**Background**

Parents of a baby need one piece of nursery furniture that serves as a changing place and as clothes storage, and goes on as an ordinary chest of drawers when the child has outgrown changing. We want a chest of drawers with a changing top. It is sold flat-packed at a middle price, so cost matters, but it must feel solid. We expect to sell 5,000 a year.

**Goals**

- A changing surface 750 to 1000 mm above the floor, for a mat of up to 800 x 400 mm, with an edge at least 70 mm high all round. The edge must come off later and leave a usable, tidy top.
- The surface sags less than 2 mm under an 11 kg child.
- At least 150 litres of drawer space. Each drawer carries 10 kg, opens at least 280 mm and closes softly.
- A place at the side to hang 3 kg of towels or clothes.
- At least 110 mm free height underneath for cleaning.

**Constraints**

- Not fixed to the wall, the chest stands with every drawer fully open and holding 10 kg.
- Fixed to the wall, it does not tip when a 27 kg child also stands on the front of one open drawer. The drawer itself may be damaged.
- Each wall fixing holds a proof pull of 267 N.
- It stands against a wall with a skirting board up to 15 mm thick.
- At most 1150 mm wide, and 600 mm from the wall to the foremost point.
- At most 65 kg, so that two people can move it.
- Used indoors in a heated room, and wiped with a damp cloth.
- The buyer assembles it at home with a screwdriver, a hex key and a hammer.

The designer's answer:

## What can go wrong: tipping

Most of the brief is ordinary cabinet work. The hard part is a chest that stands unfixed with every drawer open and full, then holds a climbing child once it is fixed. That settles the drawer travel and the place of the feet, so I start there.

The other loads are 110 N on the top, 100 N in each drawer, 30 N at the side and 267 N on a wall fixing. I add a 200 N sideways push at one foot, for a chest dragged over a carpet edge.

## Three drawers that open 315 mm

The carcass is 964 mm wide over its sides, with its top at 874 mm. The opening between top and bottom is 685 mm high. Each drawer loses 75 mm of its front's height to its base, the space under that and the space above its walls.

| Choice | Option | Result |
|---|---|---|
| Drawers | two | walls about 260 mm high above the base; small clothes get buried |
| | **three** | 870 x 434 x 148 mm inside, 168 litres in all |
| | four | 91 mm deep, 138 litres: too little |
| Slides, 450 long | full extension, 450 mm | the open drawers take 128 Nm; the carcass holds 83: it tips |
| | **partial, 315 mm** | the open drawers take 54 Nm: it stands |
| Feet | straight legs on 68 mm square plates, flush with the corners | feet 22 mm further in; 10 Nm to spare |
| | **bent legs, feet close to the corners** | 29 Nm to spare |

The sum behind the table is as follows. The carcass without drawers is about 33 kg, centred 0.255 m behind the front feet, so it holds 33 x 9.81 x 0.255 = 83 Nm. An open drawer weighs about 79 N, 0.119 m ahead of the feet, and takes 9 Nm. Its 100 N of clothes lie 0.090 m ahead and take another 9. With three out, 83 - 3 x 18 = 29 Nm is left. Once the surround is off, about 3 kg at 0.236 m goes with it, and 22 Nm is left.

The price is reach: the rear 140 mm or so of each drawer stays inside the chest.

## Legs that reach back from the corners

Each front foot's axis is 15 mm in from the side's face and 12 mm behind the front edge. A plate centred there would stick out, so the tube bends and runs 330 mm along the diagonal toward the middle. A 240 x 68 mm plate welded to it starts 70 mm from the foot's axis.

The loaded chest weighs about 1,000 N. If it rocks on two feet, each takes 500 N: 500 x 70 = 35 Nm in the tube. The 200 N push adds 200 x 137.5 = 27.5 Nm. With a section modulus of 614 mm³ for 25 x 1.5 tube, that is 102 N/mm², against a yield of 235. A child climbing an open drawer puts about 600 N on each front foot, but without the push that is only 600 x 70 = 42 Nm.

A push across the arm loads the inserts most: 200 x 150 / (2 x 56) = 268 N each. The inserts are 13 mm long in an 18 mm board. I estimate that one holds about 1,200 N, which needs a test.

## A changing edge that also stiffens the top

The 18 mm top alone, spanning 928 mm with 110 N in the middle, would sag 110 x 928³ / (48 x 2500 x 243,000) = 3.0 mm. Thicker board is the obvious cure. A 22 mm top alone would sag 1.7 mm, but it brings in another thickness of board for one piece; 22 mm throughout adds about 8 kg and uses up the mass limit.

The changing edge has to be there anyway, so I make it work. Its long rails are 18 x 80 mm on edge. The front one is screwed up through the top at three points, and the rear one is pulled down by three cams. Half the load on the front rail alone bends it 0.5 mm. With the top's own bending between the rails, 0.3 mm (0.0165 P a²/D), the middle sags about 1 mm. A loose tray would hold the mat but not the top.

The tray is 928 x 456 mm inside. Three screws and three cams free it. With the cams' bolts unscrewed as well, that leaves six 5 mm holes in the top, and six plastic blanks for them wait in the cross rail behind the top drawer. Without the surround the top's front edge is less stiff, which I accept because no child lies there then.

## Holding on to the wall

A child of 267 N at the front of an open drawer acts 0.325 m ahead of the feet: 87 Nm against the 29 to spare. Two webbing straps take the other 58 Nm. They run from the cross rail down to the wall, 13 degrees off plumb, with a combined lever of 0.66 m: 58 / 0.66 / 2 = 44 N each, or 49 N without the surround.

The straps are screwed through the 3 mm back into the cross rail, because the back itself is held only by a groove and nails. The wall screws are driven from inside, through 50 mm windows in the back, with the top drawer out. The back stands 25 mm from the wall, which leaves 19.5 mm behind the rear feet for a skirting board.

## Drawer boxes

The walls are 16 mm, with a 4 mm base trapped in four grooves. With 10 kg spread over it, the base alone would sag about 6.5 mm (0.0101 q a⁴/D). A 10 x 1 mm steel tube under its middle turns it into two nearly square panels that sag 2.6 mm each, while the tube bends 0.9 mm.

The slides need 12.7 to 13.2 mm a side. I give them 12.95, because a squeezed slide binds.

## A back in two halves

A one-piece back would be 706 mm high, and the pack would have to grow beyond the top's 500 mm. Two halves, each 474 mm wide, fit within it. An H-section strip joins them. They slide into the top's groove and are nailed into the sides' rebates and the bottom's rear edge.

## Materials and processes at 5,000 a year

No panel justifies a tool of its own. The feet and leg plates, at 20,000 a year, do.

| Pieces | Material | Process, and what it asks |
|---|---|---|
| Top, bottom, sides, end rails, drawer fronts | MDF 18, painted | sawn 1 mm short at each banded edge, then bored; top, sides and fronts also grooved or rebated for the back and bases; 1 mm ABS band glued on and rounded to R1 |
| Long, rear and cross rails; drawer sides and backs | MDF 18 and 16, painted | sawn to length from strip with R1 edges; stock drill sizes; drawer parts grooved |
| Back halves, drawer bases | MDF 3 and 4, painted | rectangles sawn from sheet; two holes drilled in each back half |
| Back strip | PVC | extruded; even 1.2 mm walls |
| Base supports | mild steel tube, zinc plated | sawn |
| Legs | mild steel tube, powder coated | draw-bent at R50, twice the diameter; coated after welding |
| Leg plates | mild steel 3 | stamped; holes well inside the edge |
| Feet | PP | moulded; cored, with draft |
| Hanging rail | 16 mm mild steel bar, powder coated | bent, then drilled and tapped in its ends |
| Knobs | aluminium 6061-T6, powder coated | turned and tapped |

Bought parts are the soft-close slides (30 kg a pair), 15 mm cams and their bolts, 8 x 30 dowels, M6 inserts and bolts, screws, washers, nails, edge band, tube plugs, blanks, straps and wall plugs.

## Order of assembly

1. In the factory: band the boards, weld and coat the legs, press in feet and plugs, and fit the inserts and blanks.
2. Screw the slides to the sides and bolt the hanging rail to the right one.
3. Join the sides with the cross rail, then fit the bottom and the top.
4. Slide in one back half, the strip and the other half; nail them.
5. Bolt on the legs. Join the surround and fasten it to the top.
6. Build each drawer: sides to front, then support, base and back.
7. Screw the straps on through the back, stand the chest at the wall, fix the straps and put the drawers in.

## Check against the brief

| Target | Verdict |
|---|---|
| Surface at 750 to 1000 mm | met: 874 |
| Mat 800 x 400, edge 70 mm | met: 928 x 456 clear, lowest rail 80 |
| Edge comes off, tidy top | met: six holes, six blanks |
| Sag under 2 mm | met by hand sum: about 1 |
| 150 litres | met: 168 |
| 10 kg a drawer, opening 280 mm, soft closing | met: slides rated 30 kg, travel 315, with dampers |
| 3 kg at the side | met: 30 x 400 / 4 / 402 = 7 N/mm² in the 16 mm bar, against 235; 30 x 30 / 8 / 2 = 56 N on each of two M6 bolts |
| 110 mm underneath | met: 125 under the leg arms, 153 under the bottom |
| Stands unfixed, all drawers open and full | met by hand sum: 29 Nm to spare, 22 without the surround |
| Fixed, with a 27 kg child | met by hand sum if the fixings hold their 267 N: at most 49 N a strap; to be tested |
| 267 N a fixing | to be tested, also in the buyer's kind of wall |
| 15 mm skirting | met: 19.5 behind the feet |
| 1150 wide, 600 from the wall | met: 1003 and 538 |
| 65 kg | met: about 57 (67 dm³ of MDF at 0.75 kg/dm³, plus 7 kg of metal and fittings) |
| Home assembly with three hand tools | met for the chest itself; missed at the wall, where the plugs also need drilled holes: the client has yet to be asked whether a drill may join the list |
| Heated room, damp cloth | not shown: the paint, also on edges without band, needs a wiping test |
| Middle price | not costed; parts, work and packing have to be priced before release |

Weak spots that remain:

- The slides' room has 0.25 mm to spare each way; a batch of drawer sides 0.3 mm off thickness uses it up. Their thickness limits have to be set with the board's supplier.
- The leg inserts, slide screws and cam bolts have short threads in MDF and need pull-out tests.
- The back's nails hold by friction, 16 mm deep, and may work loose if the chest is racked. Ringed nails or screws must replace them if a racking test shows it.
- A child on a full drawer exceeds the slides' rating. The chest stays up, but the drawer may not survive, which the brief allows.

design.py (build123d, millimetres) builds the pieces and their assembly, and ends with product, the parts list, where each made piece names the folder of its shop programs. Its other words: bodies: what moves as one, the first standing still; joins: how the copies of a body hold; joints: a tree, each at 0 in the pose drawn; flexible: thin and springy; stops: copies that meet at the end of a range; order: each copy with the way it comes from, and how far; show: about six seconds of the product at work; carries: the load of its use; yearly: how many are made in a year; spec: the ratings, loads, sizes and flows of such a product.

FILE: design.py
"""Flat-pack nursery dresser: three soft-close drawers, a changing surround, a hanging rail and bent tube legs."""
import math

from build123d import *


WIDTH, DEPTH, TOP_Z, FLOOR_GAP = 964, 500, 874, 153
BOARD, OVERHANG, BAND, EDGE_R = 18, 1, 1, 1
BACK_T, BACK_IN = 3, 8
BACK_Y = DEPTH / 2 - BACK_IN
REAR_Y = BACK_Y + BACK_T  # the sides end flush with the back, which leaves room for the hammer
INNER_X = WIDTH / 2 - BOARD
INNER_LOW, INNER_HIGH = FLOOR_GAP + BOARD, TOP_Z - BOARD
SIDE_H, SIDE_D = INNER_HIGH - INNER_LOW, DEPTH / 2 - OVERHANG + REAR_Y
SIDE_Y = REAR_Y - SIDE_D / 2
FIX_Y, DOWEL_Y = 160, 192  # cams or screws, and dowels, along a side

# Changing surround; the cross rail behind the top drawer has the long rails' size
END_RAIL_H, RAIL_H, RAIL_SET_IN = 82, 80, 1
RAIL_Y = SIDE_D / 2 - RAIL_SET_IN - BOARD / 2
RAIL_CAM_Z, RAIL_DOWEL_Z, CROSS_TIE_X = 24, 56, 192
SURROUND_X = (-320, 0, 320)  # screws from below hang the top on the front rail; the rear rail's cams face the wall
BLANK_PITCH, BLANK_Z = 32, INNER_HIGH - RAIL_CAM_Z  # six blanks for the top's 5 mm holes wait in the cross rail

# Back
BACK_LAP, BACK_SPLIT, REBATE, BACK_GROOVE_DEEP, GROOVE_PLAY, GROOVE_RUN_OUT = 11, 2, 12, 6, 0.4, 3
BACK_W, BACK_H = INNER_X + BACK_LAP - BACK_SPLIT / 2, SIDE_H + 21
BACK_X, BACK_LOW = (BACK_W + BACK_SPLIT) / 2, FLOOR_GAP + 2
BACK_GROOVE_L = 2 * (INNER_X + BACK_LAP + GROOVE_RUN_OUT)
STRIP_W, STRIP_WALL, STRIP_PLAY, STRIP_L = 16, 1.2, 0.4, SIDE_H - RAIL_H - 0.8
NAIL_X, NAIL_Z = (40, 180, 320), (230, 400, 570, 740)

# Wall straps: each hangs from the cross rail, and is drawn taut and screwed to the wall through a window in the back
STRAP_L, STRAP_W, STRAP_T, STRAP_END, WASHER_D, WASHER_T = 150, 20, 1, 15, 16, 1.2
STRAP_Z, WINDOW_Z, WINDOW_D = INNER_HIGH - RAIL_H / 2, 700, 50
WALL_GAP = 25  # for a skirting board; from 10 to 60 the wall screw stays within the window
STRAP_FLAT = WASHER_D / 2 + STRAP_T / 2
STRAP_DROP = 2 * STRAP_FLAT + math.sqrt((STRAP_L - 2 * (STRAP_END + STRAP_FLAT)) ** 2 - (WALL_GAP - STRAP_T) ** 2)

# Drawers; a drawer's origin is the middle of its front's lower inner edge
FRONT_H, GAP, SIDE_GAP, FRONT_SET_IN = 223, 4, 3, 2
FRONT_W = 2 * (INNER_X - SIDE_GAP)
KNOB_D, KNOB_L, KNOB_R, KNOB_X = 18, 20, 1.5, 256
KNOB_THREAD, KNOB_TAP_DEEP, KNOB_DRILL, KNOB_DRILL_DEEP = 4, 10, 3.3, 14
WALL, BOX_H, BOX_D, BOX_LOW = 16, 170, 450, 15
BASE_T, BASE_Z, BASE_LAP, BASE_GROOVE_DEEP = 4, BOX_LOW + 18, 7.5, 8
BOX_CAM_Z, BOX_DOWEL_Z, SLIDE_Z = (63, 159), (95, 127), 111
SUPPORT_D, SUPPORT_WALL, SUPPORT_PLAY = 10, 1, 0.4

# Bought 35 x 450 soft-close ball slide, holes on the 32 mm system; at its travel the chest stands with three full drawers out
SLIDE_L, TRAVEL, SLIDE_DEEP, SLIDE_T, SLIDE_BALL, SLIDE_BALL_Z, SLIDE_SET_IN = 450, 315, 12.7, 1.2, 4, 7.2, 2
CABINET_RAIL_H, DRAWER_RAIL_H, SLIDE_HOLE = 35, 26.6, 6.5
CABINET_HOLES, DRAWER_HOLES = (37, 229, 421), (35, 227, 419)
BUFFER, STOP_X, STOP_Y, STOP_W = 3, -12, 7.5, 4  # the travel ends at a lug
SLIDE_ROOM = SLIDE_DEEP + 0.25  # the slide spreads by up to 0.5, and must never be squeezed; drawn as fitted
BOX_X = INNER_X - SLIDE_ROOM - WALL  # inner face of a drawer side
BASE_W, BASE_D = 2 * (BOX_X + BASE_LAP), BOX_D - WALL + 2 * BASE_LAP
BASE_GROOVE_W, BASE_GROOVE_L = BASE_T + GROOVE_PLAY, BASE_W + 2 * GROOVE_RUN_OUT

# Legs; their arms run along the diagonals
FOOT_X, FOOT_Y, LEG_D, LEG_WALL, LEG_R = 467, 238, 25, 1.5, 50
ARM_L = 330
PLATE_L, PLATE_W, PLATE_T, PLATE_R, PLATE_AT = 240, 68, 3, 12, 190
PLATE_PITCH, PLATE_HOLE = (208, 44), 6.6
ARM_Z = FLOOR_GAP - PLATE_T - LEG_D / 2
FOOT_H, FOOT_FLAT = 12, 7
SPIGOT_D, SPIGOT_L, FOOT_BORE, FOOT_DRAFT = 21.4, 15, 17.5, 0.5
RIBS, RIB_H, RIB_TIGHT, RIB_LEAD = 12, 1, 0.5, 3  # V-shaped crush ribs take up the scatter of the tube's bore

# Hanging rail, of round bar with tapped ends
HANGER_D, HANGER_OUT, HANGER_R, HANGER_Z = 16, 30, 24, 806
HANGER_Y, HANGER_THREAD, HANGER_TAP_DEEP, HANGER_DRILL, HANGER_DRILL_DEEP = 200, 6, 10, 5, 14

# Holes of the standard fittings: 15 mm cam with 34 mm bolt, 8 x 30 dowel, 6.3 Euro screw, 4 mm wood screw, M6 x 13 insert
CAM_D, CAM_BORE, CAM_REACH, CAM_BELOW_AXIS, CAM_LOCK = 15, 15.25, 34, 4.5, 100
SYSTEM_HOLE, CABINET_DEEP, DRAWER_DEEP, DOWEL_D, DOWEL_L, FACE_DEEP, EDGE_DEEP = 5, 13, 11, 8, 30, 12, 20
SCREW_HEAD, SCREW_HOLE, PILOT, LONG_SCREW = 8, 4.5, 2.8, 40
INSERT_HOLE, INSERT_DEEP, BOLT_HOLE, STRAP_PILOT_DEEP = 9, 15, 7, 14

BOTH = (-1, 1)
UP, DOWN, REAR, FORWARD, LEFT, RIGHT = (0, 0, 1), (0, 0, -1), (0, 1, 0), (0, -1, 0), (-1, 0, 0), (1, 0, 0)
ON_FLOOR, HANGING = (Align.CENTER, Align.CENTER, Align.MIN), (Align.CENTER, Align.CENTER, Align.MAX)

# The banded boards: their size over the band, and the edges that have one
TOP_BOARD = (WIDTH + 2 * OVERHANG, DEPTH, BOARD), (FORWARD, LEFT, RIGHT)
BOTTOM_BOARD = (WIDTH + 2 * OVERHANG, DEPTH - BACK_IN, BOARD), (FORWARD, LEFT, RIGHT)
SIDE_BOARD = (BOARD, SIDE_D, SIDE_H), (FORWARD,)
END_BOARD = (BOARD, SIDE_D, END_RAIL_H), (FORWARD, REAR, UP)
FRONT_BOARD = (FRONT_W, BOARD, FRONT_H), (LEFT, RIGHT, UP, DOWN)


def seat(at, way, face=None):
    """The place of a fitting: z along its axis, x toward the face that holds its cam."""
    return Location(Plane(origin=at, x_dir=face, z_dir=way))


def cam_seat(bolt, thickness):
    return bolt * Pos(thickness / 2, 0, CAM_REACH) * Rot(0, 90, 0)


def rail_ends(y, z, facing):
    return [seat((s * INNER_X, y, z), (-s, 0, 0), (0, facing, 0)) for s in BOTH]


def side_row(y, z, way):
    return [seat((s * (INNER_X + BOARD / 2), t * y, z), way, (-s, 0, 0)) for s in BOTH for t in BOTH]


def box_row(heights):
    return [seat((s * (BOX_X + WALL / 2), 0, z), REAR, (-s, 0, 0)) for s in BOTH for z in heights]


# Where the boards stand; each has its origin in its middle
TOP = Pos(0, 0, TOP_Z - BOARD / 2)
BOTTOM = Pos(0, (BACK_Y - DEPTH / 2) / 2, FLOOR_GAP + BOARD / 2)
SIDE = {s: Pos(s * (INNER_X + BOARD / 2), SIDE_Y, INNER_LOW + SIDE_H / 2) for s in BOTH}
CROSS_RAIL = Pos(0, BACK_Y - BOARD / 2, INNER_HIGH - RAIL_H / 2)
END_RAILS = [Pos(0, SIDE_Y) * Rot(0, 0, turn) * Pos(-INNER_X - BOARD / 2, 0, TOP_Z + END_RAIL_H / 2) for turn in (0, 180)]
LONG_RAIL, REAR_RAIL = (Pos(0, SIDE_Y + s * RAIL_Y, TOP_Z + RAIL_H / 2) for s in BOTH)
DRAWERS = [Pos(0, FRONT_SET_IN + BOARD - DEPTH / 2, INNER_HIGH - k * (FRONT_H + GAP)) for k in (1, 2, 3)]
FRONT = Pos(0, -BOARD / 2, FRONT_H / 2)
BOX_SIDE = {s: Pos(s * (BOX_X + WALL / 2), BOX_D / 2, BOX_LOW + BOX_H / 2) for s in BOTH}
BOX_BACK = Pos(0, BOX_D - WALL / 2, BOX_LOW + BOX_H / 2)
LEGS = [Pos(s * FOOT_X, t * FOOT_Y) * Rot(0, 0, math.degrees(math.atan2(-t * FOOT_Y, -s * FOOT_X))) for s in BOTH for t in BOTH]
PLATE = Pos(PLATE_AT, 0, FLOOR_GAP - PLATE_T)
HANGER = Pos(WIDTH / 2, 0, HANGER_Z)

# Where the fittings sit
TOP_BOLTS, TOP_DOWELS = side_row(FIX_Y, INNER_HIGH, DOWN), side_row(DOWEL_Y, INNER_HIGH, DOWN)
TOP_BOLTS += [seat((s * CROSS_TIE_X, BACK_Y - BOARD / 2, INNER_HIGH), DOWN, FORWARD) for s in BOTH]
BOTTOM_SCREWS, BOTTOM_DOWELS = side_row(FIX_Y, FLOOR_GAP, DOWN), side_row(DOWEL_Y, INNER_LOW, UP)
CROSS_BOLTS, CROSS_DOWELS = (rail_ends(BACK_Y - BOARD / 2, INNER_HIGH - RAIL_H + z, -1) for z in (RAIL_CAM_Z, RAIL_DOWEL_Z))
CORNER_BOLTS, CORNER_DOWELS = (rail_ends(SIDE_Y - RAIL_Y, TOP_Z + z, 1) + rail_ends(SIDE_Y + RAIL_Y, TOP_Z + z, 1) for z in (RAIL_CAM_Z, RAIL_DOWEL_Z))
SURROUND_SCREWS = [seat((x, SIDE_Y - RAIL_Y, INNER_HIGH), DOWN) for x in SURROUND_X]
SURROUND_BOLTS = [seat((x, SIDE_Y + RAIL_Y, TOP_Z), UP, REAR) for x in SURROUND_X]
BLANKS = [seat((s * (k + 0.5) * BLANK_PITCH, BACK_Y - BOARD, BLANK_Z), FORWARD) for s in BOTH for k in range(len(SURROUND_X))]
BOX_BOLTS, BOX_DOWELS = box_row(BOX_CAM_Z), box_row(BOX_DOWEL_Z)
BOX_SCREWS = [seat((s * (BOX_X + WALL), BOX_D - WALL / 2, z), (s, 0, 0)) for s in BOTH for z in BOX_CAM_Z]
KNOBS = [seat((s * KNOB_X, 0, FRONT_H / 2), REAR) for s in BOTH]
SLIDES = [seat((s * INNER_X, SLIDE_SET_IN, SLIDE_Z), (-s, 0, 0), (0, -1, 0)) for s in BOTH]
CABINET_SCREWS = [d * slide * Pos(-x, 0, 0) for slide in SLIDES for d in DRAWERS for x in CABINET_HOLES]
RAIL_SCREWS = [slide * Pos(-x, 0, SLIDE_ROOM) * Rot(180, 0, 0) for slide in SLIDES for x in DRAWER_HOLES]
PLATE_HOLES = [(s * PLATE_PITCH[0] / 2, t * PLATE_PITCH[1] / 2) for s in BOTH for t in BOTH]
INSERTS = [leg * PLATE * seat((x, y, PLATE_T), DOWN) for leg in LEGS for x, y in PLATE_HOLES]
HANGER_BOLTS = [seat((INNER_X, t * HANGER_Y, HANGER_Z), (-1, 0, 0)) for t in BOTH]
STRAPS = [Pos(s * BACK_X, REAR_Y, STRAP_Z) for s in BOTH]
RAIL_END, WALL_END = seat((0, 0, 0), REAR), seat((0, WALL_GAP, -STRAP_DROP), FORWARD)
STRAP_SCREWS, WALL_SCREWS = ([strap * end for strap in STRAPS] for end in (RAIL_END, WALL_END))
NAILS = [seat((s * x, REAR_Y, z), REAR) for s in BOTH for x, z in
         [(INNER_X + REBATE / 2, z) for z in NAIL_Z] + [(x, FLOOR_GAP + BOARD / 2) for x in NAIL_X]]


def board(size, banded):
    """Sawn square, and short by the band at each edge that has one."""
    with BuildPart() as blank:
        with Locations(sum(map(Vector, banded), Vector()) * -BAND / 2):
            Box(*[side - BAND * sum(abs(way[k]) for way in banded) for k, side in enumerate(size)])
    return blank.part


def make_band(size, banded):
    """The edge band of a board, as it is glued on and trimmed round."""
    with BuildPart() as band:
        Box(*size)
        bare = [face for face in band.faces().sort_by(SortBy.AREA)[:4] if tuple(face.normal_at()) not in banded]
        fillet(band.edges() - ShapeList(bare).edges(), EDGE_R)
        add(board(size, banded), mode=Mode.SUBTRACT)
    return band.part


def wrapped(end, length, height, thickness):
    with BuildPart() as blank:
        with BuildSketch(end):
            RectangleRounded(thickness, height, EDGE_R)
        extrude(amount=length / 2, both=True)
    return blank.part


def holes(home, seats, d, depth):
    """Bores the board that stands at home."""
    with Locations(*[home.inverse() * place for place in seats]):
        Hole(d / 2, depth)


def countersunk(home, seats, d=SCREW_HOLE):
    with Locations(*[home.inverse() * place for place in seats]):
        CounterSinkHole(d / 2, SCREW_HEAD / 2, counter_sink_angle=90)


def face_joint(home, bolts, dowels):
    holes(home, bolts, SYSTEM_HOLE, FACE_DEEP)
    holes(home, dowels, DOWEL_D, FACE_DEEP)


def edge_joint(home, bolts, dowels, thickness=BOARD):
    holes(home, [cam_seat(bolt, thickness) for bolt in bolts], CAM_BORE, thickness / 2 + CAM_BELOW_AXIS)
    holes(home, bolts, DOWEL_D, CAM_REACH)
    holes(home, dowels, DOWEL_D, EDGE_DEEP)


def base_groove(face, z, length):
    """The groove for a drawer's base, with the notch in which its support lies."""
    with BuildSketch(face) as groove:
        with Locations((0, z + BASE_GROOVE_W / 2)):
            SlotOverall(length, BASE_GROOVE_W)
        with Locations((0, z)):
            SlotOverall(2 * SUPPORT_D, SUPPORT_D + SUPPORT_PLAY, rotation=90)
        with Locations((0, z + BASE_GROOVE_W)):
            Rectangle(length, SUPPORT_D, align=(Align.CENTER, Align.MIN), mode=Mode.SUBTRACT)
    return groove.sketch


def make_top():
    with BuildPart() as top:
        add(board(*TOP_BOARD))
        with BuildSketch(Plane.XY.offset(-BOARD / 2)):
            with Locations((0, BACK_Y + BACK_T / 2)):
                SlotOverall(BACK_GROOVE_L, BACK_T + GROOVE_PLAY)
        extrude(amount=BACK_GROOVE_DEEP, mode=Mode.SUBTRACT)
        face_joint(TOP, TOP_BOLTS + SURROUND_BOLTS, TOP_DOWELS)
        countersunk(TOP, SURROUND_SCREWS, SYSTEM_HOLE)
    return top.part


def make_bottom():
    with BuildPart() as bottom:
        add(board(*BOTTOM_BOARD))
        holes(BOTTOM, BOTTOM_DOWELS, DOWEL_D, FACE_DEEP)
        holes(BOTTOM, INSERTS, INSERT_HOLE, INSERT_DEEP)
        countersunk(BOTTOM, BOTTOM_SCREWS)
    return bottom.part


def side_panel(s):
    with BuildPart() as side:
        add(board(*SIDE_BOARD))
        with Locations((-s * BOARD / 2, SIDE_D / 2, 0)):
            Box(2 * REBATE, 2 * BACK_T, SIDE_H, mode=Mode.SUBTRACT)
        edge_joint(SIDE[s], TOP_BOLTS, TOP_DOWELS + BOTTOM_DOWELS)
        face_joint(SIDE[s], CROSS_BOLTS, CROSS_DOWELS)
        holes(SIDE[s], BOTTOM_SCREWS, PILOT, LONG_SCREW + 1)
        holes(SIDE[s], CABINET_SCREWS, SYSTEM_HOLE, CABINET_DEEP)
    return side.part


def make_left_side():
    return side_panel(-1)


def make_right_side():
    with BuildPart() as side:
        add(side_panel(1))
        holes(SIDE[1], HANGER_BOLTS, BOLT_HOLE, BOARD)
    return side.part


def make_cross_rail():
    with BuildPart() as rail:
        add(wrapped(Plane.YZ, 2 * INNER_X, RAIL_H, BOARD))
        edge_joint(CROSS_RAIL, CROSS_BOLTS + TOP_BOLTS, CROSS_DOWELS)
        holes(CROSS_RAIL, STRAP_SCREWS, PILOT, BACK_T + STRAP_PILOT_DEEP)
        holes(CROSS_RAIL, BLANKS, SYSTEM_HOLE, FACE_DEEP)
    return rail.part


def make_long_rail():
    with BuildPart() as rail:
        add(wrapped(Plane.YZ, 2 * INNER_X, RAIL_H, BOARD))
        edge_joint(LONG_RAIL, CORNER_BOLTS, CORNER_DOWELS)
        holes(LONG_RAIL, SURROUND_SCREWS, PILOT, LONG_SCREW + 1)
    return rail.part


def make_rear_rail():
    with BuildPart() as rail:
        add(wrapped(Plane.YZ, 2 * INNER_X, RAIL_H, BOARD))
        edge_joint(REAR_RAIL, CORNER_BOLTS + SURROUND_BOLTS, CORNER_DOWELS)
    return rail.part


def make_end_rail():
    with BuildPart() as rail:
        add(board(*END_BOARD))
        face_joint(END_RAILS[0], CORNER_BOLTS, CORNER_DOWELS)
    return rail.part


def make_back_half():
    with BuildPart() as back:
        Box(BACK_W, BACK_H, BACK_T, align=(Align.CENTER, Align.MIN, Align.CENTER))
        with Locations((0, STRAP_Z - BACK_LOW)):
            Hole(SCREW_HOLE / 2)
        with Locations((0, WINDOW_Z - BACK_LOW)):
            Hole(WINDOW_D / 2)
    return back.part


def make_back_strip():
    slot = BACK_T + STRIP_PLAY
    with BuildPart() as strip:
        with BuildSketch():
            Rectangle(STRIP_W, slot + 2 * STRIP_WALL)
            Rectangle(STRIP_W, slot, mode=Mode.SUBTRACT)
            Rectangle(STRIP_WALL, slot)
        extrude(amount=STRIP_L)
    return strip.part


def make_drawer_front():
    with BuildPart() as front:
        add(board(*FRONT_BOARD))
        extrude(base_groove(Plane.XZ.offset(-BOARD / 2), BASE_Z - FRONT_H / 2, BASE_GROOVE_L), BASE_GROOVE_DEEP, mode=Mode.SUBTRACT)
        face_joint(FRONT, BOX_BOLTS, BOX_DOWELS)
        holes(FRONT, KNOBS, SCREW_HOLE, BOARD)
    return front.part


def drawer_side(s):
    with BuildPart() as side:
        add(wrapped(Plane.XZ, BOX_D, BOX_H, WALL))
        with Locations((-s * WALL / 2, 0, BASE_Z + BASE_GROOVE_W / 2 - BOX_LOW - BOX_H / 2)):
            Box(2 * BASE_GROOVE_DEEP, BOX_D, BASE_GROOVE_W, mode=Mode.SUBTRACT)
        edge_joint(BOX_SIDE[s], BOX_BOLTS, BOX_DOWELS, WALL)
        holes(BOX_SIDE[s], RAIL_SCREWS, SYSTEM_HOLE, DRAWER_DEEP)
        countersunk(BOX_SIDE[s], [screw for screw in BOX_SCREWS if s * screw.position.X > 0])
    return side.part


def make_drawer_left_side():
    return drawer_side(-1)


def make_drawer_right_side():
    return drawer_side(1)


def make_drawer_back():
    with BuildPart() as back:
        add(wrapped(Plane.YZ, 2 * BOX_X, BOX_H, WALL))
        extrude(base_groove(Plane.XZ.offset(WALL / 2), BASE_Z - BOX_LOW - BOX_H / 2, BASE_GROOVE_L), -BASE_GROOVE_DEEP, mode=Mode.SUBTRACT)
        holes(BOX_BACK, BOX_SCREWS, PILOT, LONG_SCREW + 1)
    return back.part


def make_drawer_base():
    with BuildPart() as base:
        Box(BASE_W, BASE_D, BASE_T)
    return base.part


def make_base_support():
    with BuildPart() as support:
        Cylinder(SUPPORT_D / 2, BASE_D)
        Hole(SUPPORT_D / 2 - SUPPORT_WALL)
    return support.part


def make_knob():
    with BuildPart() as knob:
        Cylinder(KNOB_D / 2, KNOB_L, align=HANGING)
        fillet(knob.edges().sort_by(Axis.Z)[0], KNOB_R)
        Hole(KNOB_DRILL / 2, KNOB_DRILL_DEEP)
        Hole(KNOB_THREAD / 2, KNOB_TAP_DEEP)
    return knob.part


def bent(points, radius, d, wall=None):
    with BuildPart() as stock:
        with BuildLine() as path:
            FilletPolyline(*points, radius=radius)
        with BuildSketch(Plane(origin=points[0], z_dir=Vector(points[1]) - Vector(points[0]))):
            Circle(d / 2)
            if wall:
                Circle(d / 2 - wall, mode=Mode.SUBTRACT)
        sweep(path=path.wire())
    return stock.part


def make_leg():
    return bent([(0, 0, FOOT_H), (0, 0, ARM_Z), (ARM_L, 0, ARM_Z)], LEG_R, LEG_D, LEG_WALL)


def make_leg_plate():
    with BuildPart() as plate:
        with BuildSketch():
            RectangleRounded(PLATE_L, PLATE_W, PLATE_R)
            with Locations(*PLATE_HOLES):
                Circle(PLATE_HOLE / 2, mode=Mode.SUBTRACT)
        extrude(amount=PLATE_T)
    return plate.part

def make_foot():
    """A domed cap; the ribs of its spigot run along the mould's pull, and grip in the raw tube."""
    top, taper = FOOT_H + SPIGOT_L, SPIGOT_L * math.tan(math.radians(FOOT_DRAFT))
    core, tip, crest = FOOT_BORE / 2 - taper, SPIGOT_D / 2 - taper, LEG_D / 2 - LEG_WALL + RIB_TIGHT / 2
    with BuildPart() as ribs:
        with BuildSketch(Plane.XY.offset(FOOT_H)):
            with PolarLocations(crest - RIB_H, RIBS):
                RegularPolygon(RIB_H, 4)
        extrude(amount=SPIGOT_L, taper=FOOT_DRAFT)
        with Locations((0, 0, FOOT_H)):  # lead-in
            Cone(tip + (crest - tip) * SPIGOT_L / RIB_LEAD, tip, SPIGOT_L, align=ON_FLOOR, mode=Mode.INTERSECT)
    with BuildPart() as foot:
        with BuildSketch(Plane.XZ):
            with BuildLine():
                Polyline((LEG_D / 2, FOOT_H), (SPIGOT_D / 2, FOOT_H), (tip, top), (FOOT_BORE / 2, top), (core, FOOT_H))
                RadiusArc((core, FOOT_H), (0, FOOT_H - core), core)
                Polyline((0, FOOT_H - core), (0, 0), (FOOT_FLAT / 2, 0))
                RadiusArc((FOOT_FLAT / 2, 0), (LEG_D / 2, FOOT_H), -LEG_D / 2)
            make_face()
        revolve(axis=Axis.Z)
        add(ribs.part)
    return foot.part


def make_hanging_rail():
    corners = [(0, -HANGER_Y, 0), (HANGER_OUT, -HANGER_Y, 0), (HANGER_OUT, HANGER_Y, 0), (0, HANGER_Y, 0)]
    with BuildPart() as rail:
        add(bent(corners, HANGER_R, HANGER_D))
        with Locations(seat(corners[0], LEFT), seat(corners[-1], LEFT)):
            Hole(HANGER_DRILL / 2, HANGER_DRILL_DEEP)
            Hole(HANGER_THREAD / 2, HANGER_TAP_DEEP)
    return rail.part


# Bought parts, to their catalogue sizes; threads and the dowels' flutes are drawn plain
def turned(*outline):
    with BuildPart() as part:
        with BuildSketch(Plane.XZ):
            Polygon(*outline, align=None)
        revolve(axis=Axis.Z)
    return part.part


def recessed(part, top, across, deep, hexagon=False):
    with BuildPart() as screw:
        add(part)
        with BuildSketch(Plane.XY.offset(top)):
            if hexagon:
                RegularPolygon(across / 2, 6, major_radius=False)
            else:
                Rectangle(across, 1)
                Rectangle(1, across)
        extrude(amount=-deep, mode=Mode.SUBTRACT)
    return screw.part


def make_long_screw():
    return recessed(turned((0, -LONG_SCREW), (0.15, -LONG_SCREW), (2, 4.8 - LONG_SCREW), (2, -2), (4, 0), (0, 0)), 0, 4, 1.5)


def make_euro_screw(length):
    return recessed(turned((0, -length), (2.4, -length), (3.15, 0.8 - length), (3.15, 0), (4, 0), (4, 1.4), (3.4, 2), (0, 2)), 2, 4, 2)


def make_knob_screw():
    return recessed(turned((0, -25), (1.5, -25), (2, -24.5), (2, 0), (4, 0), (4, 1.4), (2.4, 3.1), (0, 3.1)), 3.1, 4, 2)


def make_pan_screw(length):
    return recessed(turned((0, -length), (0.4, -length), (2.1, 3.4 - length), (2.1, 0), (4, 0), (4, 2), (2.6, 3.5), (0, 3.5)), 3.5, 4, 2)


def make_leg_bolt():
    return recessed(turned((0, -16), (2.4, -16), (3, -15.4), (3, 0), (5.25, 0), (5.25, 0.5), (4.7, 1.4), (2.4, 3.3), (0, 3.3)), 3.3, 4, 2, True)


def make_rail_bolt():
    return recessed(turned((0, -25), (2.4, -25), (3, -24.4), (3, 0), (7.25, 0), (7.25, 1.1), (5.6, 2), (0, 2)), 2, 4, 2.6, True)


def make_insert():
    return recessed(turned((3, -13), (4.25, -13), (6, -11), (6, 0), (3, 0)), 0, 6.2, 4, True)


def make_blank():
    return turned((0, -6), (2.2, -6), (2.6, -5), (2.6, 0), (4, 0), (4, 0.5), (3, 1), (0, 1))


def make_washer():
    return turned((2.15, 0), (WASHER_D / 2, 0), (WASHER_D / 2, WASHER_T), (2.15, WASHER_T))


def make_nail():
    return turned((0, -19.4), (0.1, -19.4), (0.7, -17.2), (0.7, 0), (1.6, 0), (1.6, 0.6), (0, 0.6))


def make_dowel():
    return turned((0, -15), (3, -15), (4, -14), (4, 14), (3, 15), (0, 15))


def make_tube_plug():
    ribs = [(r, -2.83 * k + z) for k in (4, 3, 2, 1) for r, z in ((9.8, 0), (11, 0), (11, 0.9), (9.8, 0.9))]  # drawn as squeezed in the tube
    return turned((8.2, -13), (9.8, -13), *ribs, (9.8, 0), (12.5, 0), (12.5, 3), (11.5, 4), (0, 4), (0, 0), (8.2, 0))


def make_cam_bolt():
    return recessed(turned((0, -11), (2, -11), (3.1, -9), (3.1, 0), (3.75, 0), (3.75, 1.5), (3, 1.5), (3, 24.9), (2, 25.9),
                           (2, 29.9), (3.4, 30.4), (3.4, 31.6), (2.6, 32.4), (0, 32.4)), 32.4, 4, 1.8)


def make_cam(thickness):
    axis = thickness / 2
    with BuildPart() as cam:
        Cylinder(CAM_D / 2, axis + 4, align=HANGING)
        with Locations((1.1, 0, -3)):  # the eccentric track that draws the bolt's head in
            Cylinder(5, thickness, align=HANGING, mode=Mode.SUBTRACT)
        with BuildSketch(Plane.XZ):  # slot for the neck
            with Locations((6.75, -axis)):
                Rectangle(7.5, 4.6)
        revolve(axis=Axis.Z, revolution_arc=200, mode=Mode.SUBTRACT)
        with Locations((CAM_D / 2, 0, 3.7 - axis)):  # mouth for the head
            Box(CAM_D, 7.4, thickness, align=HANGING, mode=Mode.SUBTRACT)
    return recessed(cam.part, 0, 7.5, 2.2)


def make_strap():
    """Runs taut from the edge of the washer on the back to the edge of the washer on the wall."""
    mid, wall = STRAP_T / 2, WALL_GAP - STRAP_T / 2
    with BuildPart() as strap:
        with BuildLine(Plane.YZ) as path:
            FilletPolyline((mid, STRAP_END), (mid, -STRAP_FLAT), (wall, STRAP_FLAT - STRAP_DROP), (wall, -STRAP_DROP - STRAP_END), radius=2 * STRAP_T)
        with BuildSketch(Plane.XY.offset(STRAP_END)):
            with Locations((0, mid)):
                Rectangle(STRAP_W, STRAP_T)
        sweep(path=path.wire())
        with Locations(RAIL_END, WALL_END):
            Hole(SCREW_HOLE / 2, 2 * STRAP_T)
    return strap.part


def make_wall_plug():
    return turned((1.5, -40), (2.5, -40), (3, -38), (3, 0), (1.5, 0))


def channel(height, web, lip, turn_in, back, front):
    with BuildPart() as rail:
        with BuildSketch(Plane.YZ.offset(back)):
            with Locations((0, (web + lip) / 2)):
                Rectangle(height, abs(lip - web))
                Rectangle(height - 2 * SLIDE_T, abs(lip - web) - 2 * SLIDE_T, mode=Mode.SUBTRACT)
            with Locations((0, lip)):
                Rectangle(height - 2 * (SLIDE_T + turn_in), 3 * SLIDE_T, mode=Mode.SUBTRACT)
        extrude(amount=front - back)
    return rail.part


def ball_rows(x):
    return Locations(*[Location((x, s * (CABINET_RAIL_H + DRAWER_RAIL_H - 2 * SLIDE_T) / 4, SLIDE_BALL_Z), (0, 90, 0)) for s in BOTH])


def make_cabinet_rail():
    with BuildPart() as rail:
        add(channel(CABINET_RAIL_H, 0, SLIDE_DEEP - 1.8, 1.5, -SLIDE_L, 0))
        with ball_rows(-0.14 * SLIDE_L):  # caged balls, drawn as bars
            Cylinder(SLIDE_BALL / 2, SLIDE_L / 4)
        with Locations((BUFFER / 2 - SLIDE_L, 0, 0)):  # rear buffer; the soft-close unit before it isn't drawn
            Box(BUFFER, CABINET_RAIL_H / 3, SLIDE_DEEP - 0.5, align=ON_FLOOR)
        with Locations((STOP_X + STOP_W / 2, STOP_Y, 0)):  # lug for the catch
            Box(STOP_W, STOP_W, SLIDE_BALL_Z, align=ON_FLOOR)
        with Locations(*[(-x, 0) for x in CABINET_HOLES]):
            Hole(SLIDE_HOLE / 2)
    return rail.part


def make_drawer_rail():
    with BuildPart() as rail:
        add(channel(DRAWER_RAIL_H, SLIDE_ROOM, 4.2, 0, BUFFER - SLIDE_L, 0))
        with ball_rows(-SLIDE_L / 2):
            Cylinder(SLIDE_BALL / 2 + 0.05, SLIDE_L, mode=Mode.SUBTRACT)
        with Locations(*[(-x, 0) for x in DRAWER_HOLES]):
            Hole(SLIDE_HOLE / 2)
    return rail.part


def make_catch():
    """The springy lever that rides over the cabinet rail's lug on the way in, and meets it on the way out."""
    tip, web = STOP_X - TRAVEL, SLIDE_ROOM - SLIDE_T
    with BuildPart() as catch:
        with BuildSketch(Plane.XZ.offset(-STOP_Y)):
            Polygon((tip - 50, web), (tip - 50, web - 1.2), (tip - 40, web - 1.2), (tip, 5.2), (tip, 6.4), (tip - 40, web), align=None)
        extrude(amount=STOP_W / 2, both=True)
    return catch.part


def in_drawers(places):
    return [drawer * place for drawer in DRAWERS for place in places]


def copies(piece, places, shift=Pos()):
    return [place * shift * piece for place in places]


CARCASS_BOLTS = TOP_BOLTS + CROSS_BOLTS + CORNER_BOLTS + SURROUND_BOLTS
SUNK = Pos(0, 0, FACE_DEEP + EDGE_DEEP - DOWEL_L)  # the top's dowels rest on the floors of the sides' holes
CARCASS_DOWELS = [dowel * SUNK for dowel in TOP_DOWELS] + CROSS_DOWELS + CORNER_DOWELS + BOTTOM_DOWELS
CAMS = [cam_seat(bolt, BOARD) for bolt in CARCASS_BOLTS]
DRAWER_CAMS = [cam_seat(bolt, WALL) for bolt in in_drawers(BOX_BOLTS)]

if __name__ == "__main__":
    locked, dowel_in, on_washer = Rot(0, 0, -CAM_LOCK), Pos(0, 0, DOWEL_L / 2 - FACE_DEEP), Pos(0, 0, STRAP_T + WASHER_T)
    assembly = Compound(children=[
        BOTTOM * make_bottom(),  # Bottom-1
        BOTTOM * make_band(*BOTTOM_BOARD),  # Bottom band-1
        SIDE[-1] * make_left_side(),  # Left side-1
        SIDE[1] * make_right_side(),  # Right side-1
        *copies(make_band(*SIDE_BOARD), SIDE.values()),  # Side band
        CROSS_RAIL * make_cross_rail(),  # Cross rail-1
        TOP * make_top(),  # Top-1
        TOP * make_band(*TOP_BOARD),  # Top band-1
        *copies(make_back_half(), [Pos(s * BACK_X, BACK_Y + BACK_T / 2, BACK_LOW) for s in BOTH], Rot(90, 0, 0)),  # Back half
        Pos(0, BACK_Y + BACK_T / 2, INNER_LOW) * make_back_strip(),  # Back strip-1
        *copies(make_end_rail(), END_RAILS),  # End rail
        *copies(make_band(*END_BOARD), END_RAILS),  # End rail band
        LONG_RAIL * make_long_rail(),  # Long rail-1
        REAR_RAIL * make_rear_rail(),  # Rear rail-1
        *copies(make_blank(), BLANKS),  # Blank
        *copies(make_leg(), LEGS),  # Leg
        *copies(make_leg_plate(), LEGS, PLATE),  # Leg plate
        *copies(make_foot(), LEGS),  # Foot
        *copies(make_tube_plug(), LEGS, Pos(ARM_L, 0, ARM_Z) * Rot(0, 90, 0)),  # Tube plug
        *copies(make_insert(), INSERTS),  # Insert
        *copies(make_leg_bolt(), INSERTS, Pos(0, 0, PLATE_T)),  # Leg bolt
        HANGER * make_hanging_rail(),  # Hanging rail-1
        *copies(make_rail_bolt(), HANGER_BOLTS),  # Rail bolt
        *copies(make_drawer_front(), DRAWERS, FRONT),  # Drawer front
        *copies(make_band(*FRONT_BOARD), DRAWERS, FRONT),  # Front band
        *copies(make_drawer_left_side(), DRAWERS, BOX_SIDE[-1]),  # Drawer left side
        *copies(make_drawer_right_side(), DRAWERS, BOX_SIDE[1]),  # Drawer right side
        *copies(make_drawer_back(), DRAWERS, BOX_BACK),  # Drawer back
        *copies(make_drawer_base(), DRAWERS, Pos(0, (BOX_D - WALL) / 2, BASE_Z + BASE_T / 2)),  # Drawer base
        *copies(make_base_support(), DRAWERS, Pos(0, (BOX_D - WALL) / 2, BASE_Z - SUPPORT_D / 2) * Rot(90, 0, 0)),  # Base support
        *copies(make_knob(), in_drawers(KNOBS), Pos(0, 0, -BOARD)),  # Knob
        *copies(make_knob_screw(), in_drawers(KNOBS)),  # Knob screw
        *copies(make_cabinet_rail(), in_drawers(SLIDES)),  # Slide cabinet rail
        *copies(make_drawer_rail(), in_drawers(SLIDES)),  # Slide drawer rail
        *copies(make_catch(), in_drawers(SLIDES)),  # Slide catch
        *copies(make_euro_screw(13.5), CABINET_SCREWS, Pos(0, 0, SLIDE_T)),  # Slide screw
        *copies(make_euro_screw(10.5), in_drawers(RAIL_SCREWS), Pos(0, 0, SLIDE_T)),  # Short slide screw
        *copies(make_long_screw(), in_drawers(BOX_SCREWS) + BOTTOM_SCREWS + SURROUND_SCREWS),  # Long screw
        *copies(make_cam_bolt(), in_drawers(BOX_BOLTS) + CARCASS_BOLTS),  # Cam bolt
        *copies(make_dowel(), in_drawers(BOX_DOWELS) + CARCASS_DOWELS, dowel_in),  # Dowel
        *copies(make_cam(BOARD), CAMS, locked),  # Cam
        *copies(make_cam(WALL), DRAWER_CAMS, locked),  # Drawer cam
        *copies(make_nail(), NAILS),  # Nail
        *copies(make_strap(), STRAPS),  # Wall strap
        *copies(make_washer(), STRAP_SCREWS + WALL_SCREWS, Pos(0, 0, STRAP_T)),  # Washer
        *copies(make_pan_screw(19), STRAP_SCREWS, on_washer),  # Strap screw
        *copies(make_pan_screw(50), WALL_SCREWS, on_washer),  # Wall screw
        *copies(make_wall_plug(), WALL_SCREWS),  # Wall plug
    ])


def named(piece, first, last=None):
    return [f"{piece}-{n}" for n in range(first, (last or first) + 1)]


def nth(piece, k, count=1, part=None):
    """The copies of a piece that belong to the k-th drawer or leg."""
    return named(piece, k * count + 1, (k + 1) * count)[part or slice(None)]


def put(names, way=None, travel=60):
    return {"put": names, "from": list(way), "travel": travel} if way else {"put": names}


def lock(piece, places, first, last):
    """Each cam drops over its bolt's head and is turned until it draws tight."""
    axes = [(name, Plane(place)) for name, place in zip(named(piece, first, last), places[first - 1:])]
    return [put([name], p.z_dir, 20) | {"turn": {"at": list(p.origin), "axis": list(p.z_dir), "angle": CAM_LOCK}} for name, p in axes]


FIRST, SECOND = slice(0, 2), slice(2, 4)


def drawer_steps(k):
    return [put(nth("Drawer front", k)), put(nth("Front band", k), FORWARD), put(nth("Knob", k, 2), FORWARD), put(nth("Knob screw", k, 2), REAR),
            put(nth("Cam bolt", k, 4) + nth("Dowel", k, 4), REAR), put(nth("Drawer left side", k) + nth("Drawer right side", k), REAR),
            *lock("Drawer cam", DRAWER_CAMS, 4 * k + 1, 4 * k + 4),
            put(nth("Base support", k), REAR), put(nth("Drawer base", k), REAR, 480), put(nth("Drawer back", k), REAR),
            put(nth("Long screw", k, 4, FIRST), LEFT), put(nth("Long screw", k, 4, SECOND), RIGHT),
            put(named("Slide drawer rail", 2 * k + 1) + named("Slide catch", 2 * k + 1), LEFT), put(nth("Short slide screw", 2 * k, 3), LEFT),
            put(named("Slide drawer rail", 2 * k + 2) + named("Slide catch", 2 * k + 2), RIGHT), put(nth("Short slide screw", 2 * k + 1, 3), RIGHT)]


def side_steps(side, k, inward):
    return [put([side]), put(nth("Side band", k), FORWARD), put([f"Slide cabinet rail-{k + n}" for n in (1, 3, 5)], inward),
            put(nth("Slide screw", k, 9), inward), put(named("Cam bolt", 19 + k) + named("Dowel", 17 + k), inward)]


def end_rail_steps(k, inward):
    return [put(nth("End rail", k)), put(nth("End rail band", k), UP, 100),
            put([f"{piece}-{first + k + n}" for piece, first in (("Cam bolt", 21), ("Dowel", 19)) for n in (0, 2)], inward)]


def leg_steps(k):
    arm = LEGS[k].x_axis.direction
    return [put(nth("Leg", k)), put(nth("Leg plate", k), UP), put(nth("Foot", k), DOWN), put(nth("Tube plug", k), arm)]


def made(name, material, finish):
    return {name: {"folder": name.lower().replace(" ", "_"), "material": material, "finish": finish}}


def bought(name, material, finish, grams, *threads):
    return {"bought": name, "material": material, "finish": finish, "grams": grams} | ({"threads": list(threads)} if threads else {})


def thread(male, d, pitch, low, high):
    return {"male": male, "d": d, "pitch": pitch, "from": [0, 0, low], "to": [0, 0, high]}


DECOR, DECOR_PLASTIC, POWDER, ZINC, STEEL = "#ddd7ca paint", "#ddd7ca plastic", "#cdc0a5 paint", "zinc steel", "mild steel S235"
SLIDE = "soft-close ball drawer slide 35 x 450 x 12.7, partial extension, opens 315, with release catch, 30 kg"
BOARDS = ["Top", "Bottom", "Left side", "Right side", "Cross rail", "Back half", "End rail", "Long rail", "Rear rail",
          "Drawer front", "Drawer left side", "Drawer right side", "Drawer back", "Drawer base"]
BANDS = {"Top band": ["Top-1"], "Bottom band": ["Bottom-1"], "Side band": ["Left side-1", "Right side-1"],
         "End rail band": named("End rail", 1, 2), "Front band": named("Drawer front", 1, 3)}
LEVELS = ["top", "middle", "bottom"]
IN_A_DRAWER = {"Drawer front": 1, "Front band": 1, "Drawer left side": 1, "Drawer right side": 1, "Drawer back": 1, "Drawer base": 1, "Base support": 1,
               "Knob": 2, "Knob screw": 2, "Slide drawer rail": 2, "Slide catch": 2, "Short slide screw": 6, "Long screw": 4,
               "Cam bolt": 4, "Dowel": 4, "Drawer cam": 4}


def opened(level, share):
    return {f"{level} drawer": share * TRAVEL}


product = {
    "name": "Three-drawer dresser with changing top",
    "yearly": 5000,

    "pieces": {
        **{name: entry for b in BOARDS for name, entry in made(b, "MDF", DECOR).items()},
        **made("Back strip", "PVC", DECOR_PLASTIC), **made("Base support", STEEL, ZINC), **made("Knob", "aluminium 6061-T6", POWDER),
        **made("Leg", STEEL, POWDER), **made("Leg plate", STEEL, POWDER), **made("Foot", "PP", "#cdc0a5 plastic"),
        **made("Hanging rail", STEEL, POWDER),
        **{band: {"bought": f"edge band 22 x 1, ABS, off the roll, for the {band.lower().removesuffix(' band')}", "material": "ABS", "finish": DECOR_PLASTIC}
           for band in BANDS},
        "Slide cabinet rail": bought(SLIDE, ZINC, ZINC, 240),
        "Slide drawer rail": bought(SLIDE, ZINC, ZINC, 160),
        "Slide catch": bought(SLIDE, "acetal (POM)", "black plastic", 1) | {"flexible": True},
        **{name: bought(f"Euro screw 6.3 x {length} for 5 mm hole, low pan head 8 x 2, zinc steel", ZINC, ZINC, grams, thread(True, 6.3, -1.8, -length, 0))
           for name, length, grams in (("Slide screw", 13.5, 3), ("Short slide screw", 10.5, 2.5))},
        "Cam": bought("cabinet cam fitting 15 x 13, board 18, for bolt 24 or 34, zinc", "zinc", "zinc", 7.9),
        "Drawer cam": bought("cabinet cam fitting 15 x 12, board 16, for bolt 24 or 34, zinc", "zinc", "zinc", 7.4),
        "Cam bolt": bought("cam connector bolt 34, wood thread, 5 mm hole, for 15 mm cam", ZINC, ZINC, 8.7, thread(True, 6.2, -2.2, -11, 0)),
        "Dowel": bought("wood dowel 8 x 30, beech, fluted", "beech", "beech", 1),
        "Insert": bought("screw-in insert nut M6 x 13, type E without flange, for 9 mm hole", "zinc alloy", "zinc", 1.8,
                         thread(False, 6, 1, -13, -4), thread(True, 12, -3.5, -13, 0)),
        "Rail bolt": bought("furniture connector bolt M6 x 25, 4 mm hex socket, zinc steel", ZINC, ZINC, 6.4, thread(True, 6, 1, -25, -2)),
        "Tube plug": bought("tube end plug or cap, plug for tube dia. 25 x 1-2.5", "polyethylene", "black plastic", 2.9),
        "Blank": bought("cover cap for 5 mm hole, head 8", "polyethylene", DECOR_PLASTIC, 0.2),
        "Nail": bought("nail 1.4 x 20, flat head 3.2, steel", "mild steel wire", "bright steel", 0.25),
        "Washer": bought("large or penny washer M4, 16 x 1.2, zinc steel", "mild steel", ZINC, 1.8),
        "Wall strap": bought("furniture anti-tip strap, webbing 20 x 150", "fabric", "white fabric", 3),
        "Wall plug": bought("nylon wall plug 6 x 40", "PA6", "grey plastic", 1),
        "Leg bolt": {"bought": "ISO7380 M6x16"},
        "Knob screw": {"bought": "ISO7045 M4x25"},  # bought with a locking patch on its thread
        "Strap screw": {"bought": "TAPPING 4.2x19"}, "Wall screw": {"bought": "TAPPING 4.2x50"},
        "Long screw": {"bought": "WOOD 4x40"},
    },
    # The surround comes off when its three screws and three rear cams are undone; it is listed as fixed
    "bodies": {"carcass": ["Bottom-1"],
               **{f"{level} drawer": [name for piece, count in IN_A_DRAWER.items() for name in nth(piece, k, count)] for k, level in enumerate(LEVELS)}},
    "joins": [*[[f"{piece}-{n}", f"Leg-{n}", how] for n in range(1, 5) for piece, how in (("Leg plate", "weld"), ("Foot", "press"), ("Tube plug", "press"))],  # MIG welds
              *[[f"{band}-{n}", name, "glue"] for band, boards in BANDS.items() for n, name in enumerate(boards, 1)],  # hot melt
              *[[blank, "Cross rail-1", "press"] for blank in named("Blank", 1, len(BLANKS))]],
    # The slides' springs and dampers draw each drawer in over its last 40 mm and hold it shut
    # At full travel a drawer comes out only when both catches are pressed; the ranges end at the catches
    "joints": [{"name": f"{level} drawer", "type": "slide", "on": "carcass", "moves": f"{level} drawer",
                "at": list((drawer * Pos(0, SLIDE_SET_IN, SLIDE_Z)).position), "axis": list(FORWARD), "range": [0, TRAVEL]} for level, drawer in zip(LEVELS, DRAWERS)],
    "stops": [{"joint": f"{level} drawer", "at": TRAVEL, "between": [catch, rail]}
              for k, level in enumerate(LEVELS) for catch, rail in zip(nth("Slide catch", k, 2), nth("Slide cabinet rail", k, 2))],
    "order": [
        *[{"group": f"leg {k + 1}", "steps": leg_steps(k)} for k in range(4)],
        {"group": "left side", "steps": side_steps("Left side-1", 0, RIGHT)},
        {"group": "right side", "steps": [*side_steps("Right side-1", 1, LEFT), put(["Hanging rail-1"], RIGHT), put(named("Rail bolt", 1, 2), LEFT)]},
        {"group": "bottom", "steps": [put(["Bottom-1"]), put(["Bottom band-1"], UP), put(named("Insert", 1, 16), DOWN), put(named("Dowel", 23, 26), UP)]},
        {"group": "top", "steps": [put(["Top-1"]), put(["Top band-1"], UP), put(named("Cam bolt", 13, 18) + named("Dowel", 13, 16), DOWN)]},
        {"group": "cross rail", "steps": [put(["Cross rail-1"]), put(named("Blank", 1, len(BLANKS)), FORWARD)]},
        {"group": "end rail 1", "steps": end_rail_steps(0, RIGHT)}, {"group": "end rail 2", "steps": end_rail_steps(1, LEFT)},
        {"group": "surround", "steps": [put(["@end rail 1"]), put(["Long rail-1", "Rear rail-1"], RIGHT), put(["@end rail 2"], RIGHT), *lock("Cam", CAMS, 9, 12)]},
        *[{"group": f"{level} drawer", "steps": drawer_steps(k)} for k, level in enumerate(LEVELS)],
        {"group": "chest", "steps": [
            put(["@left side"]), put(["@cross rail"], RIGHT), put(["@right side"], RIGHT), *lock("Cam", CAMS, 7, 8),
            put(["@bottom"], DOWN), put(named("Long screw", 13, 16), DOWN), put(["@top"], UP), *lock("Cam", CAMS, 1, 6),
            put(["Back half-1"], DOWN, 720), {"put": ["Back strip-1"], "path": [[20, 0, 0], [0, 40, 0]]}, put(["Back half-2"], DOWN, 720),
            put(named("Nail", 1, len(NAILS)), REAR),
            *[put([f"@leg {k + 1}"], DOWN) for k in range(4)], put(named("Leg bolt", 1, 16), DOWN),
            put(named("Cam bolt", 25, 27), UP), put(["@surround"], UP), *lock("Cam", CAMS, 13, 15), put(named("Long screw", 17, 19), DOWN),
            put(named("Wall strap", 1, 2), REAR), put(named("Washer", 1, 2), REAR), put(named("Strap screw", 1, 2), REAR)]},
        put(named("Wall plug", 1, 2)), put(["@chest"], FORWARD, 100),  # the plugs' holes are marked through the windows, with the straps held taut
        put(named("Washer", 3, 4), FORWARD), put(named("Wall screw", 1, 2), FORWARD, 80),
        *[put([f"@{level} drawer"], FORWARD, 500) for level in LEVELS],
    ],
    "show": [{"move": opened("top", 1), "seconds": 1.2}, {"move": opened("top", 0) | opened("middle", 0.1), "seconds": 1.2},
             {"move": opened("middle", 1), "seconds": 0.9}, {"move": opened("middle", 0) | opened("bottom", 1), "seconds": 1.3},
             {"move": opened("bottom", 0.1), "seconds": 0.8}, {"move": opened("bottom", 0), "seconds": 0.8}],
    "carries": [{"on": ["Top-1"], "newtons": 110}, *[{"on": [base], "newtons": 100} for base in named("Drawer base", 1, 3)],
                {"on": ["Hanging rail-1"], "newtons": 30}],
    # It stands on its feet; the straps are for a child that climbs an open drawer, and the wall that holds their plugs isn't listed
    "spec": {"size": [1003, None, 956], "grams": 57000,  # 518 deep without the wall fixings
             "loads": [{"on": "Cross rail-1", "newtons": 267, "way": [0, WALL_GAP, 2 * STRAP_FLAT - STRAP_DROP], "at": list(STRAPS[0].position)}]},  # a strap's proof load
}
